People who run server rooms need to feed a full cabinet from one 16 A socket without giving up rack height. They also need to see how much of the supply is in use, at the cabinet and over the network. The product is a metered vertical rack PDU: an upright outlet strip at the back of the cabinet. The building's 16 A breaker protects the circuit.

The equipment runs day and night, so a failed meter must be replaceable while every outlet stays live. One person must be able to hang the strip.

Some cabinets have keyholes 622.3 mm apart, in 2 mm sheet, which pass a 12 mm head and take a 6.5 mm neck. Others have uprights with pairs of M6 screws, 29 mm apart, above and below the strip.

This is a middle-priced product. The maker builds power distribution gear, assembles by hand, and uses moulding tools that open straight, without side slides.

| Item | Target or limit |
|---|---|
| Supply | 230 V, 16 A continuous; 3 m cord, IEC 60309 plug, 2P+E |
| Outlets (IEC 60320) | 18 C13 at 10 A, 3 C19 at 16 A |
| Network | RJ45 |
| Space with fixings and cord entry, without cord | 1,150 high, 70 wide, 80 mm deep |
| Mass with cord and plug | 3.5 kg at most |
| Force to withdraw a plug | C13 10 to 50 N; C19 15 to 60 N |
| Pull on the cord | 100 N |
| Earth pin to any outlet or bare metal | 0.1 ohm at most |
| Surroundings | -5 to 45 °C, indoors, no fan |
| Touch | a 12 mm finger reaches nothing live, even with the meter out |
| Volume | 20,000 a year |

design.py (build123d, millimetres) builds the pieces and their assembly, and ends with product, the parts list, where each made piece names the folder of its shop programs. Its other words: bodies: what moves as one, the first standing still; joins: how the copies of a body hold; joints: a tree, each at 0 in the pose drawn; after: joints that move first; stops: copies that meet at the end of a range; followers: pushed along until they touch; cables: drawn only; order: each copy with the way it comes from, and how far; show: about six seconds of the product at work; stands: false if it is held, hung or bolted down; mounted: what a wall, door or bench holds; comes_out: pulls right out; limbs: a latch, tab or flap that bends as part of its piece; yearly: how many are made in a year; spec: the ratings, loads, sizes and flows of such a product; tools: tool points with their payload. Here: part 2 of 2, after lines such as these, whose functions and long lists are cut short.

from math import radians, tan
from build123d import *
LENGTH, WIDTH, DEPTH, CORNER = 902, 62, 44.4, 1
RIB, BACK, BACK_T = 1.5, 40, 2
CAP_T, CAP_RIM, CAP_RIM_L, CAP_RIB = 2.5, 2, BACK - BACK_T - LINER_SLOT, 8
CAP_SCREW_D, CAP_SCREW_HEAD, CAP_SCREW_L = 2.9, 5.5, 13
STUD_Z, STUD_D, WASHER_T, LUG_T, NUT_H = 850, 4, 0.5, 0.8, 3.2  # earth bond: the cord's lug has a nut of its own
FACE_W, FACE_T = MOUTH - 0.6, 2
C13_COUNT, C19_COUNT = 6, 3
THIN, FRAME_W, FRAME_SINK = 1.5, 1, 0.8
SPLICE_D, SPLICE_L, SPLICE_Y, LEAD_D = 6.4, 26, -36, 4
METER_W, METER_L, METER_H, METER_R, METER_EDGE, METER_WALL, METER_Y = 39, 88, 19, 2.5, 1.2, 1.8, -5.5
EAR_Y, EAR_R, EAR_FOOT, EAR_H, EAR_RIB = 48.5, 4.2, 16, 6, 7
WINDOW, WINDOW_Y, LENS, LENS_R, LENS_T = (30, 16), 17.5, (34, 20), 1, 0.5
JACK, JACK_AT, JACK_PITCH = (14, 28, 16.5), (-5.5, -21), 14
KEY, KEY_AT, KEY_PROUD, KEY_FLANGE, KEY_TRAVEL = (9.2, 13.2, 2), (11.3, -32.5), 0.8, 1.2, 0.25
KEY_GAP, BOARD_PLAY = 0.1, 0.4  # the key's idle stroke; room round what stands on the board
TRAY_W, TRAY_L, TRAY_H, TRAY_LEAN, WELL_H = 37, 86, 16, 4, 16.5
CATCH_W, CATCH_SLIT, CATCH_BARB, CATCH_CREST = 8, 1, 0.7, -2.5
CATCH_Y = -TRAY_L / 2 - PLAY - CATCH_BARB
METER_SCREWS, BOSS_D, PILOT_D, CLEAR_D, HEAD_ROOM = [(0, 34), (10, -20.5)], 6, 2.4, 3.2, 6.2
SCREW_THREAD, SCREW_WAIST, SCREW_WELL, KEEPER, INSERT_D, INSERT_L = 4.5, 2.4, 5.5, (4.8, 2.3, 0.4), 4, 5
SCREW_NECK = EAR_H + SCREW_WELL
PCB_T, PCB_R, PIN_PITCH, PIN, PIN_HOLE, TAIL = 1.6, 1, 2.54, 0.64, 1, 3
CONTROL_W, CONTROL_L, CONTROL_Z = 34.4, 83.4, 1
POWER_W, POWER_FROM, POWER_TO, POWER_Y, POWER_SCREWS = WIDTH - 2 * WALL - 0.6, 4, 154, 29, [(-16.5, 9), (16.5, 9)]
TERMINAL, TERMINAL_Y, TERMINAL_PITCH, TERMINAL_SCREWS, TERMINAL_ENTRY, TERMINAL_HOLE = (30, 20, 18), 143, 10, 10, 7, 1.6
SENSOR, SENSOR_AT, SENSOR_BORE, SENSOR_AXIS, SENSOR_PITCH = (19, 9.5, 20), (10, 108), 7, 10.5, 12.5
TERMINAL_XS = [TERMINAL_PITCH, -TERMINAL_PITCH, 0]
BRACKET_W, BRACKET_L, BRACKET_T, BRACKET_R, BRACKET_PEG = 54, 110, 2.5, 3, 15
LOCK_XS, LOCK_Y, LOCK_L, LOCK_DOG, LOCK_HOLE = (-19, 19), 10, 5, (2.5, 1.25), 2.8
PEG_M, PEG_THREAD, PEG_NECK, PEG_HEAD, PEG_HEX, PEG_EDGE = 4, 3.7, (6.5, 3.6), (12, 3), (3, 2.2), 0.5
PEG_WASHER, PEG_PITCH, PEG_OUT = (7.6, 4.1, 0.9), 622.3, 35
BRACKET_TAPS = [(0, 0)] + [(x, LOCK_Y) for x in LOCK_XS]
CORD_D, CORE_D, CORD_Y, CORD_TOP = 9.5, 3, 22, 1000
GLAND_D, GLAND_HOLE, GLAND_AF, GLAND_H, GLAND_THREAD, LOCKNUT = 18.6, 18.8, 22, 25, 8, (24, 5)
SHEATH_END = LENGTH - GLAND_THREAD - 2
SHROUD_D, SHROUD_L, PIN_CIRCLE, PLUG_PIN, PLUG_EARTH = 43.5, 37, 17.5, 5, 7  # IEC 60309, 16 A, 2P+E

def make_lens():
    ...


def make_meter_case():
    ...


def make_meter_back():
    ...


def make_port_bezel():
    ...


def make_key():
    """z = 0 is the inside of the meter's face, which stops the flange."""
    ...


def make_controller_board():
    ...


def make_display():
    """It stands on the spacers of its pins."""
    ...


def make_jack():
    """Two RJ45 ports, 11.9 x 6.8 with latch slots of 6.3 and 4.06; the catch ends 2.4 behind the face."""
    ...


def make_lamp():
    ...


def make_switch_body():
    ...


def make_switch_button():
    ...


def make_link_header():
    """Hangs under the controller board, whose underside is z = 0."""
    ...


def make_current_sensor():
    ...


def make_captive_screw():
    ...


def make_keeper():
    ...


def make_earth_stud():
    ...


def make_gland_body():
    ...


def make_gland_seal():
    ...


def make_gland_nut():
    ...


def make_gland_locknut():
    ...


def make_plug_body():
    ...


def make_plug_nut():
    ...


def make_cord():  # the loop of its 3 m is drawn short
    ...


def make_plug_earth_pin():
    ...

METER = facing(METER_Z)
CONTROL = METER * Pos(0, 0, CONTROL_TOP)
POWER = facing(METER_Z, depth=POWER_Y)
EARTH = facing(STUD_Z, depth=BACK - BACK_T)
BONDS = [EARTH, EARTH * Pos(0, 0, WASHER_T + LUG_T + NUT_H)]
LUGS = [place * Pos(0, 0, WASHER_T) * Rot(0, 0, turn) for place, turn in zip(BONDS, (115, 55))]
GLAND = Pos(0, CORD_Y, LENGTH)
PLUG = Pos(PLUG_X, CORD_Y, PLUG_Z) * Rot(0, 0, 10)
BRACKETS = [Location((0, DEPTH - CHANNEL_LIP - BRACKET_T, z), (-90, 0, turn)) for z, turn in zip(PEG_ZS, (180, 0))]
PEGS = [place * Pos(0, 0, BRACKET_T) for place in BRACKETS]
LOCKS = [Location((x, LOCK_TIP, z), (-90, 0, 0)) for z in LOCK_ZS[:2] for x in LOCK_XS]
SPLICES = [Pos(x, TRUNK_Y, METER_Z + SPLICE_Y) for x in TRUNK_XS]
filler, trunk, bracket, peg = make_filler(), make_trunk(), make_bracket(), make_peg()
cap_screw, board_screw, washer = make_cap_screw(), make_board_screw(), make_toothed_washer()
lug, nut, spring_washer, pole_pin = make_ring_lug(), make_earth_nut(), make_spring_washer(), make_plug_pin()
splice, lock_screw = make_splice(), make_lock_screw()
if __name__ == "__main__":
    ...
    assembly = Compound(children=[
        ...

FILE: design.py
        POWER * make_current_sensor(),  # Current transformer-1
        *[POWER * Pos(x, y, -PCB_T) * Rot(180, 0, 0) * board_screw for x, y in POWER_SCREWS],  # Board screw
        METER * make_meter_case(),  # Meter case-1
        METER * make_meter_back(),  # Meter back-1
        METER * Pos(*JACK_AT, METER_H) * make_port_bezel(),  # Port bezel-1

        METER * Pos(0, WINDOW_Y, METER_H - LENS_T) * make_lens(),  # Lens-1
        METER * Pos(*KEY_AT, METER_H - FACE_T) * make_key(),  # Key-1
        METER * Pos(0, 0, CONTROL_Z) * make_controller_board(),  # Controller board-1
        METER * Pos(0, 0, CONTROL_Z) * make_link_header(),  # Link header-1
        CONTROL * make_display(),  # Display-1
        CONTROL * make_jack(),  # RJ45 jack-1
        CONTROL * make_lamp(),  # Run lamp-1
        CONTROL * make_switch_body(),  # Switch body-1
        CONTROL * make_switch_button(),  # Switch button-1
        *[METER * Pos(x, y, CONTROL_Z - THIN) * Rot(180, 0, 0) * board_screw for x, y in METER_SCREWS],  # Board screw
        METER * Pos(0, EAR_Y, EAR_H) * make_captive_screw(),  # Captive screw-1
        METER * Pos(0, EAR_Y, -SCREW_WELL) * make_keeper(),  # Retaining washer-1
        EARTH * Pos(0, 0, -BACK_T) * make_earth_stud(),  # Earth stud-1
        *[place * washer for place in BONDS],  # Toothed washer
        *[place * lug for place in LUGS],  # Earth lug
        *[place * Pos(0, 0, WASHER_T + LUG_T) * nut for place in BONDS],  # Earth nut
        *[place * bracket for place in BRACKETS],  # Bracket
        *[place * lock_screw for place in LOCKS],  # Lock screw
        *[place * spring_washer for place in PEGS],  # Spring washer
        *[place * Pos(0, 0, PEG_WASHER[2] - PEG_THREAD) * peg for place in PEGS],  # Peg
        GLAND * make_gland_body(),  # Gland body-1
        GLAND * make_gland_seal(),  # Gland seal-1
        GLAND * Rot(0, 0, 25) * make_gland_nut(),  # Gland dome nut-1
        GLAND * make_gland_locknut(),  # Gland locknut-1
        Pos(0, CORD_Y) * make_cord(),  # Mains cord-1
        PLUG * make_plug_body(),  # Plug body-1
        PLUG * make_plug_nut(),  # Plug nut-1
        *[PLUG * Rot(0, 0, turn) * Pos(0, PIN_CIRCLE / 2) * pole_pin for turn in (120, -120)],  # Plug pin
        PLUG * Pos(0, PIN_CIRCLE / 2) * make_plug_earth_pin(),  # Plug earth pin-1
    ])


def copies(name, last, first=1):
    return [f"{name}-{k}" for k in range(first, last + 1)]


def made(folder, material, finish, **more):
    return {"folder": folder, "material": material, "finish": finish, **more}


def bought(name, material, finish, grams, **more):
    return {"bought": name, "material": material, "finish": finish, "grams": grams, **more}


def thread(male, d, pitch, z0, z1, places=((0, 0),)):
    return [{"male": male, "d": d, "pitch": pitch, "from": [*at, z0], "to": [*at, z1]} for at in places]


def spot(place, x=0, y=0, z=0):
    return list((place * Pos(x, y, z)).position)


def put(names, way=None, travel=40):
    return {"put": [names] if isinstance(names, str) else names, **({"from": way, "travel": travel} if way else {})}


def lead(d, finish, *points):
    return {"d": d, "finish": finish, "through": [["frame", list(at), list(way)] for at, way in points]}


FRONT, REAR, ABOVE, BELOW = [0, -1, 0], [0, 1, 0], [0, 0, 1], [0, 0, -1]
DARK, OUTLET, GLOSS = "#33393f plastic", "#3c464b plastic", "#121517 plastic"
GLAND_NAME = "black nylon cable gland with locknut, PG11 thread, for a cord of 9.5"
PLUG_NAME = "industrial mains plug IEC 60309 16 A 2P+E 230 V, with 3 m cord 3 x 2.5 mm2"
SWITCH_NAME = "tactile switch, 6 square, 13 high, 3.5 N"
UNDONE, KEY_STROKE = 360 * (SCREW_THREAD + 0.125) / 0.5, KEY_GAP + KEY_TRAVEL
PLUG_PARTS = ["Mains cord-1", "Plug body-1", "Plug nut-1", "Plug pin-1", "Plug pin-2", "Plug earth pin-1"]
STRIPS, CLIPS = copies("C13 contact strip", 3 * C13_COUNT), copies("C19 contact", 3 * C19_COUNT)
MODULES = copies("C19 module", C19_COUNT) + copies("C13 module", C13_COUNT)
COVERS = copies("C19 cover", C19_COUNT) + copies("C13 cover", C13_COUNT)
POLES, CORE_COLOURS = ["line", "neutral", "earth"], ["brown plastic", "blue plastic", "#8fbf26 plastic"]
ON_SUPPLY = ["Link socket-1", "Terminal block-1", "Current transformer-1"]
ON_CONTROLLER = ["Display-1", "RJ45 jack-1", "Run lamp-1", "Switch body-1", "Link header-1"]
LUG_ENDS = [(spot(place, 9, 0, 2), list(-place.x_axis.direction)) for place in LUGS]
INLETS, OUTLETS = ([spot(POWER, x, TERMINAL_Y + s * 2, TERMINAL_ENTRY) for x in TERMINAL_XS] for s in (1, -1))
LEAD_WAYS = [  # on the power board: out of the socket's ducts, over the supply, the line through the sensor
    [(7, 44, 5), (4, 71, 18), (4, 90, 18), (SENSOR_AT[0], 105, SENSOR_AXIS), (SENSOR_AT[0], 114, SENSOR_AXIS), (10, 132, TERMINAL_ENTRY)],
    [(-7, 44, 5), (-7, 71, 18), (-7, 103, 18), (-8, 120, 13), (-10, 132, TERMINAL_ENTRY)],
    [(0, 44, 5), (-1.5, 71, 18), (-2.5, 103, 18), (-2.5, 116, 13), (0, 132, TERMINAL_ENTRY)]]

product = {
    "name": "Metered vertical 0U rack PDU, 16 A, 18 C13 and 3 C19",
    "yearly": 20000,
    "pieces": {
        "Body": made("body", "aluminium 6063-T6", "#3a4048 paint"),
        "Top cap": made("top_cap", "PC-ABS V0", DARK),
        "Bottom cap": made("bottom_cap", "PC-ABS V0", DARK),
        "Liner": made("liner", "PC V0", "white plastic"),
        "Filler": made("filler", "PC-ABS V0", DARK),
        "Blank panel": made("blank_panel", "PC-ABS V0", DARK),
        "Name plate": made("name_plate", "PET", GLOSS),
        "C13 module": made("c13_module", "PBT-GF30 V0", OUTLET),
        "C19 module": made("c19_module", "PBT-GF30 V0", OUTLET),  # it grows with heat little more than the trunks do
        "C13 cover": made("c13_cover", "PC V0", "black plastic"),
        "C19 cover": made("c19_cover", "PC V0", "black plastic"),
        "C13 contact strip": made("c13_strip", "phosphor bronze", "tin", flexible=True),
        "C19 contact": made("c19_contact", "phosphor bronze", "tin", flexible=True),
        "Trunk": made("trunk", "copper", "tin"),
        "Meter socket": made("meter_socket", "PC-ABS V0", DARK),
        "Meter case": made("meter_case", "PC-ABS V0", GLOSS),
        "Meter back": made("meter_back", "PC-ABS V0", GLOSS),
        "Port bezel": made("port_bezel", "PC-ABS V0", "#1bb480 plastic"),
        "Lens": made("lens", "PC V0", "clear"),
        "Key": made("key", "PC-ABS V0", "#b9b8ac plastic"),
        "Controller board": made("controller_board", "FR4", "green"),
        "Power board": made("power_board", "FR4", "green"),
        "Bracket": made("bracket", "steel DC01", "#3a4048 paint", threads=thread(False, PEG_M, 0.7, 0, BRACKET_T, BRACKET_TAPS)),
        "Peg": made("peg", "cold-heading steel C10C", "zinc steel", threads=thread(True, PEG_M, 0.7, 0, PEG_THREAD - 0.7)),
        "Cap screw": bought("countersunk tapping screw ISO 7050 ST2.9 x 13", "steel", "blackened steel", 0.6,
                            threads=thread(True, CAP_SCREW_D, -1.1, -1.3, -CAP_SCREW_L)),
        "Lock screw": bought("dog point set screw ISO 4028 M4 x 5", "steel", "zinc steel", 0.35,
                             threads=thread(True, PEG_M, 0.7, LOCK_DOG[1] + (PEG_M - LOCK_DOG[0]) / 2, LOCK_L)),
        "Stack pad": bought("self-adhesive foam tape 5 x 4, flame-retardant V0", "foam", "black", 0.1),
        "Splice": bought("insulated crimp butt splice, 4-6 mm2", "copper, tinned, in a nylon sleeve", "yellow plastic", 2),
        "Board screw": {"bought": "TAPPING 2.9x9.5"},

        "Captive screw": bought("captive screw M3 x 16, pan head, waisted shank", "steel", "nickel", 0.8,
                                threads=thread(True, 3, 0.5, -SCREW_NECK, -SCREW_NECK - SCREW_THREAD)),
        "Retaining washer": bought("push-on retaining washer M3, nylon", "pa6", "white plastic", 0.007, flexible=True),
        "Insert": {"bought": "INSERT M3x5"},
        "Earth stud": {"bought": "STUD M4x12"},
        "Toothed washer": bought("toothed lock washer M4, DIN 6797", "steel", "zinc steel", 0.14),
        "Spring washer": bought("spring lock washer M4, DIN 127", "spring steel", "zinc steel", 0.2),
        "Earth nut": {"bought": "ISO4032 M4"},
        "Earth lug": bought("crimp ring terminal M4, bare, 1.5-2.5 mm2", "copper, tinned", "tin", 0.74),
        "Display": bought("graphic LCD display 128 x 64 with LED backlight, on 10 mm pin spacers, 3.3 V 0.1 W", "glass", "#ada7e2 plastic", 7),
        "RJ45 jack": bought("RJ45 jack 1 x 2, vertical, 8P8C", "pbt", "#5a5e63 plastic", 6),
        "Run lamp": bought("LED 3 mm green on a 12 mm spacer, 5 mA", "epoxy", "#2f7a55 plastic", 0.4),
        "Switch body": bought(SWITCH_NAME, "pa6", "black plastic", 0.25),
        "Switch button": bought(SWITCH_NAME, "pom", "grey plastic", 0.13),
        "Link header": bought("stacking pin header 1x9, 2.54 mm pitch, first-mate pins of three lengths", "brass, gold flash", "gold", 1.2),
        "Link socket": bought("board socket 1 x 9, 2.54 mm pitch, funnelled entries", "pbt, glass-filled", "black plastic", 0.4),
        "Terminal block": bought("feed-through terminal block, 3 poles, two screw clamps a pole, pcb 10 mm, 4 mm2, 600 V, 32 A", "pa6", "green plastic", 15),
        "Current transformer": bought("current transformer 30 A, 2000 : 1, pcb, bore 7", "pbt", "black plastic", 7),

        "Gland body": bought(GLAND_NAME, "pa6", "black plastic", 5.4, threads=thread(True, GLAND_D, 1.41, 0, -GLAND_THREAD)),
        "Gland seal": bought(GLAND_NAME, "rubber", "black", 1.5),
        "Gland dome nut": bought(GLAND_NAME, "pa6", "black plastic", 3.4),
        "Gland locknut": bought(GLAND_NAME, "pa6", "black plastic", 1.4, threads=thread(False, GLAND_D, 1.41, -CAP_T, -CAP_T - LOCKNUT[1])),
        "Mains cord": bought(PLUG_NAME, "pvc", "#1c1d20 rubber", 70),  # limp, and 500 g at full length
        "Plug body": bought(PLUG_NAME, "pa6", "#0458a6 plastic", 80),
        "Plug nut": bought(PLUG_NAME, "pa6", "#667a88 plastic", 12),
        "Plug pin": bought(PLUG_NAME, "brass, nickel plated", "nickel", 4.5),
        "Plug earth pin": bought(PLUG_NAME, "brass, nickel plated", "nickel", 11.5),
    },
    "bodies": {
        "frame": ["Body-1"],
        "meter": ["Meter case-1", "Meter back-1", "Port bezel-1", "Lens-1", "Controller board-1", *ON_CONTROLLER, *copies("Board screw", 4, 3)],
        "screw": ["Captive screw-1", "Retaining washer-1"],
        "key": ["Key-1"],
        "button": ["Switch button-1"],
    },
    "joins": [
        ["Name plate-1", "Blank panel-1", "glue"], ["Port bezel-1", "Meter case-1", "weld"],
        ["Lens-1", "Meter case-1", "glue"], ["Stack pad-1", "Top cap-1", "glue"],
        ["Mains cord-1", "Gland seal-1", "clamp"], ["Retaining washer-1", "Captive screw-1", "press"],
        ["Insert-1", "Meter socket-1", "press"],  # its knurl is melted in
        ["Earth stud-1", "Body-1", "press"],  # clinched under a flush head
        *[[cover_, module, "snap"] for cover_, module in zip(COVERS, MODULES)],
        *[[contact, f"Trunk-{k % 3 + 1}", "solder"] for k, contact in enumerate(STRIPS + CLIPS)],
        *[[f"Splice-{k}", f"Trunk-{k}", "crimp"] for k in (1, 2, 3)],
        *[[part, "Power board-1", "solder"] for part in ON_SUPPLY],
        *[[part, "Controller board-1", "solder"] for part in ON_CONTROLLER],
    ],
    "joints": [  # with its lock screws undone, each bracket also slides to the outer holes, or off; it is drawn fixed
        {"name": "meter", "type": "slide", "on": "frame", "moves": "meter", "at": spot(METER), "axis": FRONT,
         "range": [0, 45], "comes_out": True, "after": {"screw": UNDONE}},
        {"name": "screw", "type": "screw", "on": "meter", "moves": "screw", "at": spot(METER, 0, EAR_Y), "axis": FRONT,
         "pitch": 0.5, "range": [0, UNDONE]},  # it is captive in the meter, but its thread runs in the frame's insert
        {"name": "key", "type": "slide", "on": "meter", "moves": "key", "at": spot(METER, *KEY_AT, METER_H), "axis": REAR,
         "range": [0, KEY_STROKE]},
        {"name": "button", "type": "slide", "on": "meter", "moves": "button", "at": spot(METER, *KEY_AT, METER_H), "axis": REAR,
         "range": [0, KEY_TRAVEL]},
    ],
    "limbs": [{"name": "catch", "of": "Meter back-1", "box": [[-CATCH_W / 2 - 0.3, CATCH_Y - 1, 2 * THIN - TRAY_H], [CATCH_W / 2 + 0.3, CATCH_Y + 4, 0]],
               "at": spot(METER, 0, CATCH_Y + 2.7, THIN - TRAY_H), "axis": [-1, 0, 0], "range": [0, 4.5]}],
    "followers": [{"joint": "button", "between": ["Switch button-1", "Key-1"], "toward": -1},
                  {"joint": "catch", "between": ["Meter back-1", "Meter socket-1"], "toward": -1}],
    "stops": [
        {"joint": "meter", "at": 0, "between": ["Meter case-1", "Meter socket-1"]},
        {"joint": "key", "at": 0, "between": ["Key-1", "Meter case-1"]},
        {"joint": "button", "at": KEY_TRAVEL, "between": ["Switch button-1", "Switch body-1"]},
    ],
    "cables": [
        lead(CORE_D, CORE_COLOURS[0], ((2, CORD_Y - 1, SHEATH_END), BELOW), ((10, 18, 862), BELOW), (INLETS[0], BELOW)),
        lead(CORE_D, CORE_COLOURS[1], ((-2, CORD_Y - 1, SHEATH_END), BELOW), ((-10, 18, 862), BELOW), (INLETS[1], BELOW)),
        lead(CORE_D, CORE_COLOURS[2], ((0, CORD_Y + 2, SHEATH_END), BELOW), ((-9, 27, 884), (-1, 0, 0)),
             ((-19, 29, 876), BELOW), ((-10, 33, 869), (1, 0, -1)), LUG_ENDS[0]),  # the earth has the most slack, so it parts last
        lead(CORE_D, CORE_COLOURS[2], (INLETS[2], ABOVE), ((0, 21, 864), ABOVE), ((7, 27, 877), (1, 0, 0)), ((15, 31, 868), BELOW), LUG_ENDS[1]),
        *[lead(LEAD_D, colour, (spot(place, z=1), ABOVE), *[(spot(POWER, *at), ABOVE) for at in way], (end, ABOVE))  # 4 mm2
          for colour, place, way, end in zip(CORE_COLOURS, SPLICES, LEAD_WAYS, OUTLETS)],
    ],
    "order": [
        {"group": "controller", "steps": [
            put("Controller board-1"), put(ON_CONTROLLER[:3], FRONT), put(["Switch body-1", "Switch button-1"], FRONT), put("Link header-1", REAR)]},
        {"group": "meter", "steps": [
            put("Meter case-1"), put(["Port bezel-1", "Lens-1"], FRONT), put("Key-1", REAR), put("@controller", REAR), put("Meter back-1", REAR),
            put(copies("Board screw", 4, 3), REAR), put("Captive screw-1", FRONT), put("Retaining washer-1", REAR)]},
        {"group": "supply", "steps": [put("Power board-1"), put(ON_SUPPLY, FRONT)]},
        *[{"group": pole, "steps": [  # soldered in a jig that is set to a butted row of the lot's modules
            put(f"Trunk-{k + 1}"), put(CLIPS[k::3], BELOW, 120), put(STRIPS[k::3], FRONT), put(f"Splice-{k + 1}", ABOVE)]}
          for k, pole in enumerate(POLES)],
        {"group": "chain", "steps": [
            *[put(part, REAR) for part in MODULES], *[put("@" + pole, REAR) for pole in POLES],
            *[put(part, REAR) for part in COVERS], put("Meter socket-1", FRONT), put("Insert-1", FRONT),
            put("@supply", REAR), put(copies("Board screw", 2), REAR)]},
        {"group": "inlet", "steps": [
            put("Top cap-1"), put(["Stack pad-1", "Gland locknut-1"], BELOW), put(["Gland body-1", "Gland seal-1", "Gland dome nut-1"], ABOVE),
            put(PLUG_PARTS, ABOVE)]},  # the cores are wired before the panel goes in, with the cap slid up the cord
        {"group": "panel", "steps": [put("Blank panel-1"), put("Name plate-1", FRONT)]},
        put("Body-1"), put("Earth stud-1", REAR), put("Liner-1", BELOW, LENGTH), put("@chain", BELOW, LENGTH),
        put("Bottom cap-1", BELOW), put(copies("Cap screw", 8, 5), BELOW),
        *[put(part, FRONT) for k in (1, 2) for part in (f"Toothed washer-{k}", f"Earth lug-{k}", f"Earth nut-{k}")],
        *[put(part, ABOVE, 170) for part in ("Filler-1", "@panel", "Filler-2", "Filler-3", "@inlet")],
        put(copies("Cap screw", 4), ABOVE), put("@meter", FRONT, 50),
        put("Bracket-1", ABOVE, 170), put("Bracket-2", BELOW, 170), put(copies("Lock screw", 4), REAR),
        put(copies("Spring washer", 2), REAR), put(copies("Peg", 2), REAR),
    ],
    "show": [
        {"light": True, "seconds": 0.6}, {"move": {"key": KEY_STROKE}, "seconds": 0.4}, {"move": {"key": 0}, "seconds": 0.4},
        {"light": False, "seconds": 0.2}, {"move": {"screw": UNDONE}, "seconds": 1}, {"move": {"meter": 45}, "seconds": 1},
        {"move": {"meter": 0}, "seconds": 1}, {"move": {"screw": 0}, "seconds": 1}, {"light": True, "seconds": 0.8},
    ],
    "stands": False,
    "mounted": copies("Peg", 2),
    "spec": {
        "volts": 230, "watts": 6, "ip": 20,  # its own loss; it passes 3680 VA
        "mates": [["C13 module-1", "C13"], ["C19 module-1", "C19"], ["Plug body-1", "IEC 60309 16"], ["RJ45 jack-1", "RJ45 jack"]],
        "swap": {"pull": FRONT, "grip": "Meter case-1", "tools": True, "undo": ["Captive screw-1"]},
        "amps": {"Trunk-1": 16, "Trunk-2": 16, "C13 contact strip-1": 10, "C19 contact-1": 16},
        "live": {name: 230 for k, name in enumerate(copies("Trunk", 3) + STRIPS + CLIPS) if k % 3 < 2},
        "loads": [{"on": "C19 module-2", "newtons": 60, "way": FRONT}, {"on": "C13 module-3", "newtons": 50, "way": REAR},
                  {"on": "Gland body-1", "newtons": 100, "way": ABOVE}],
    },
}
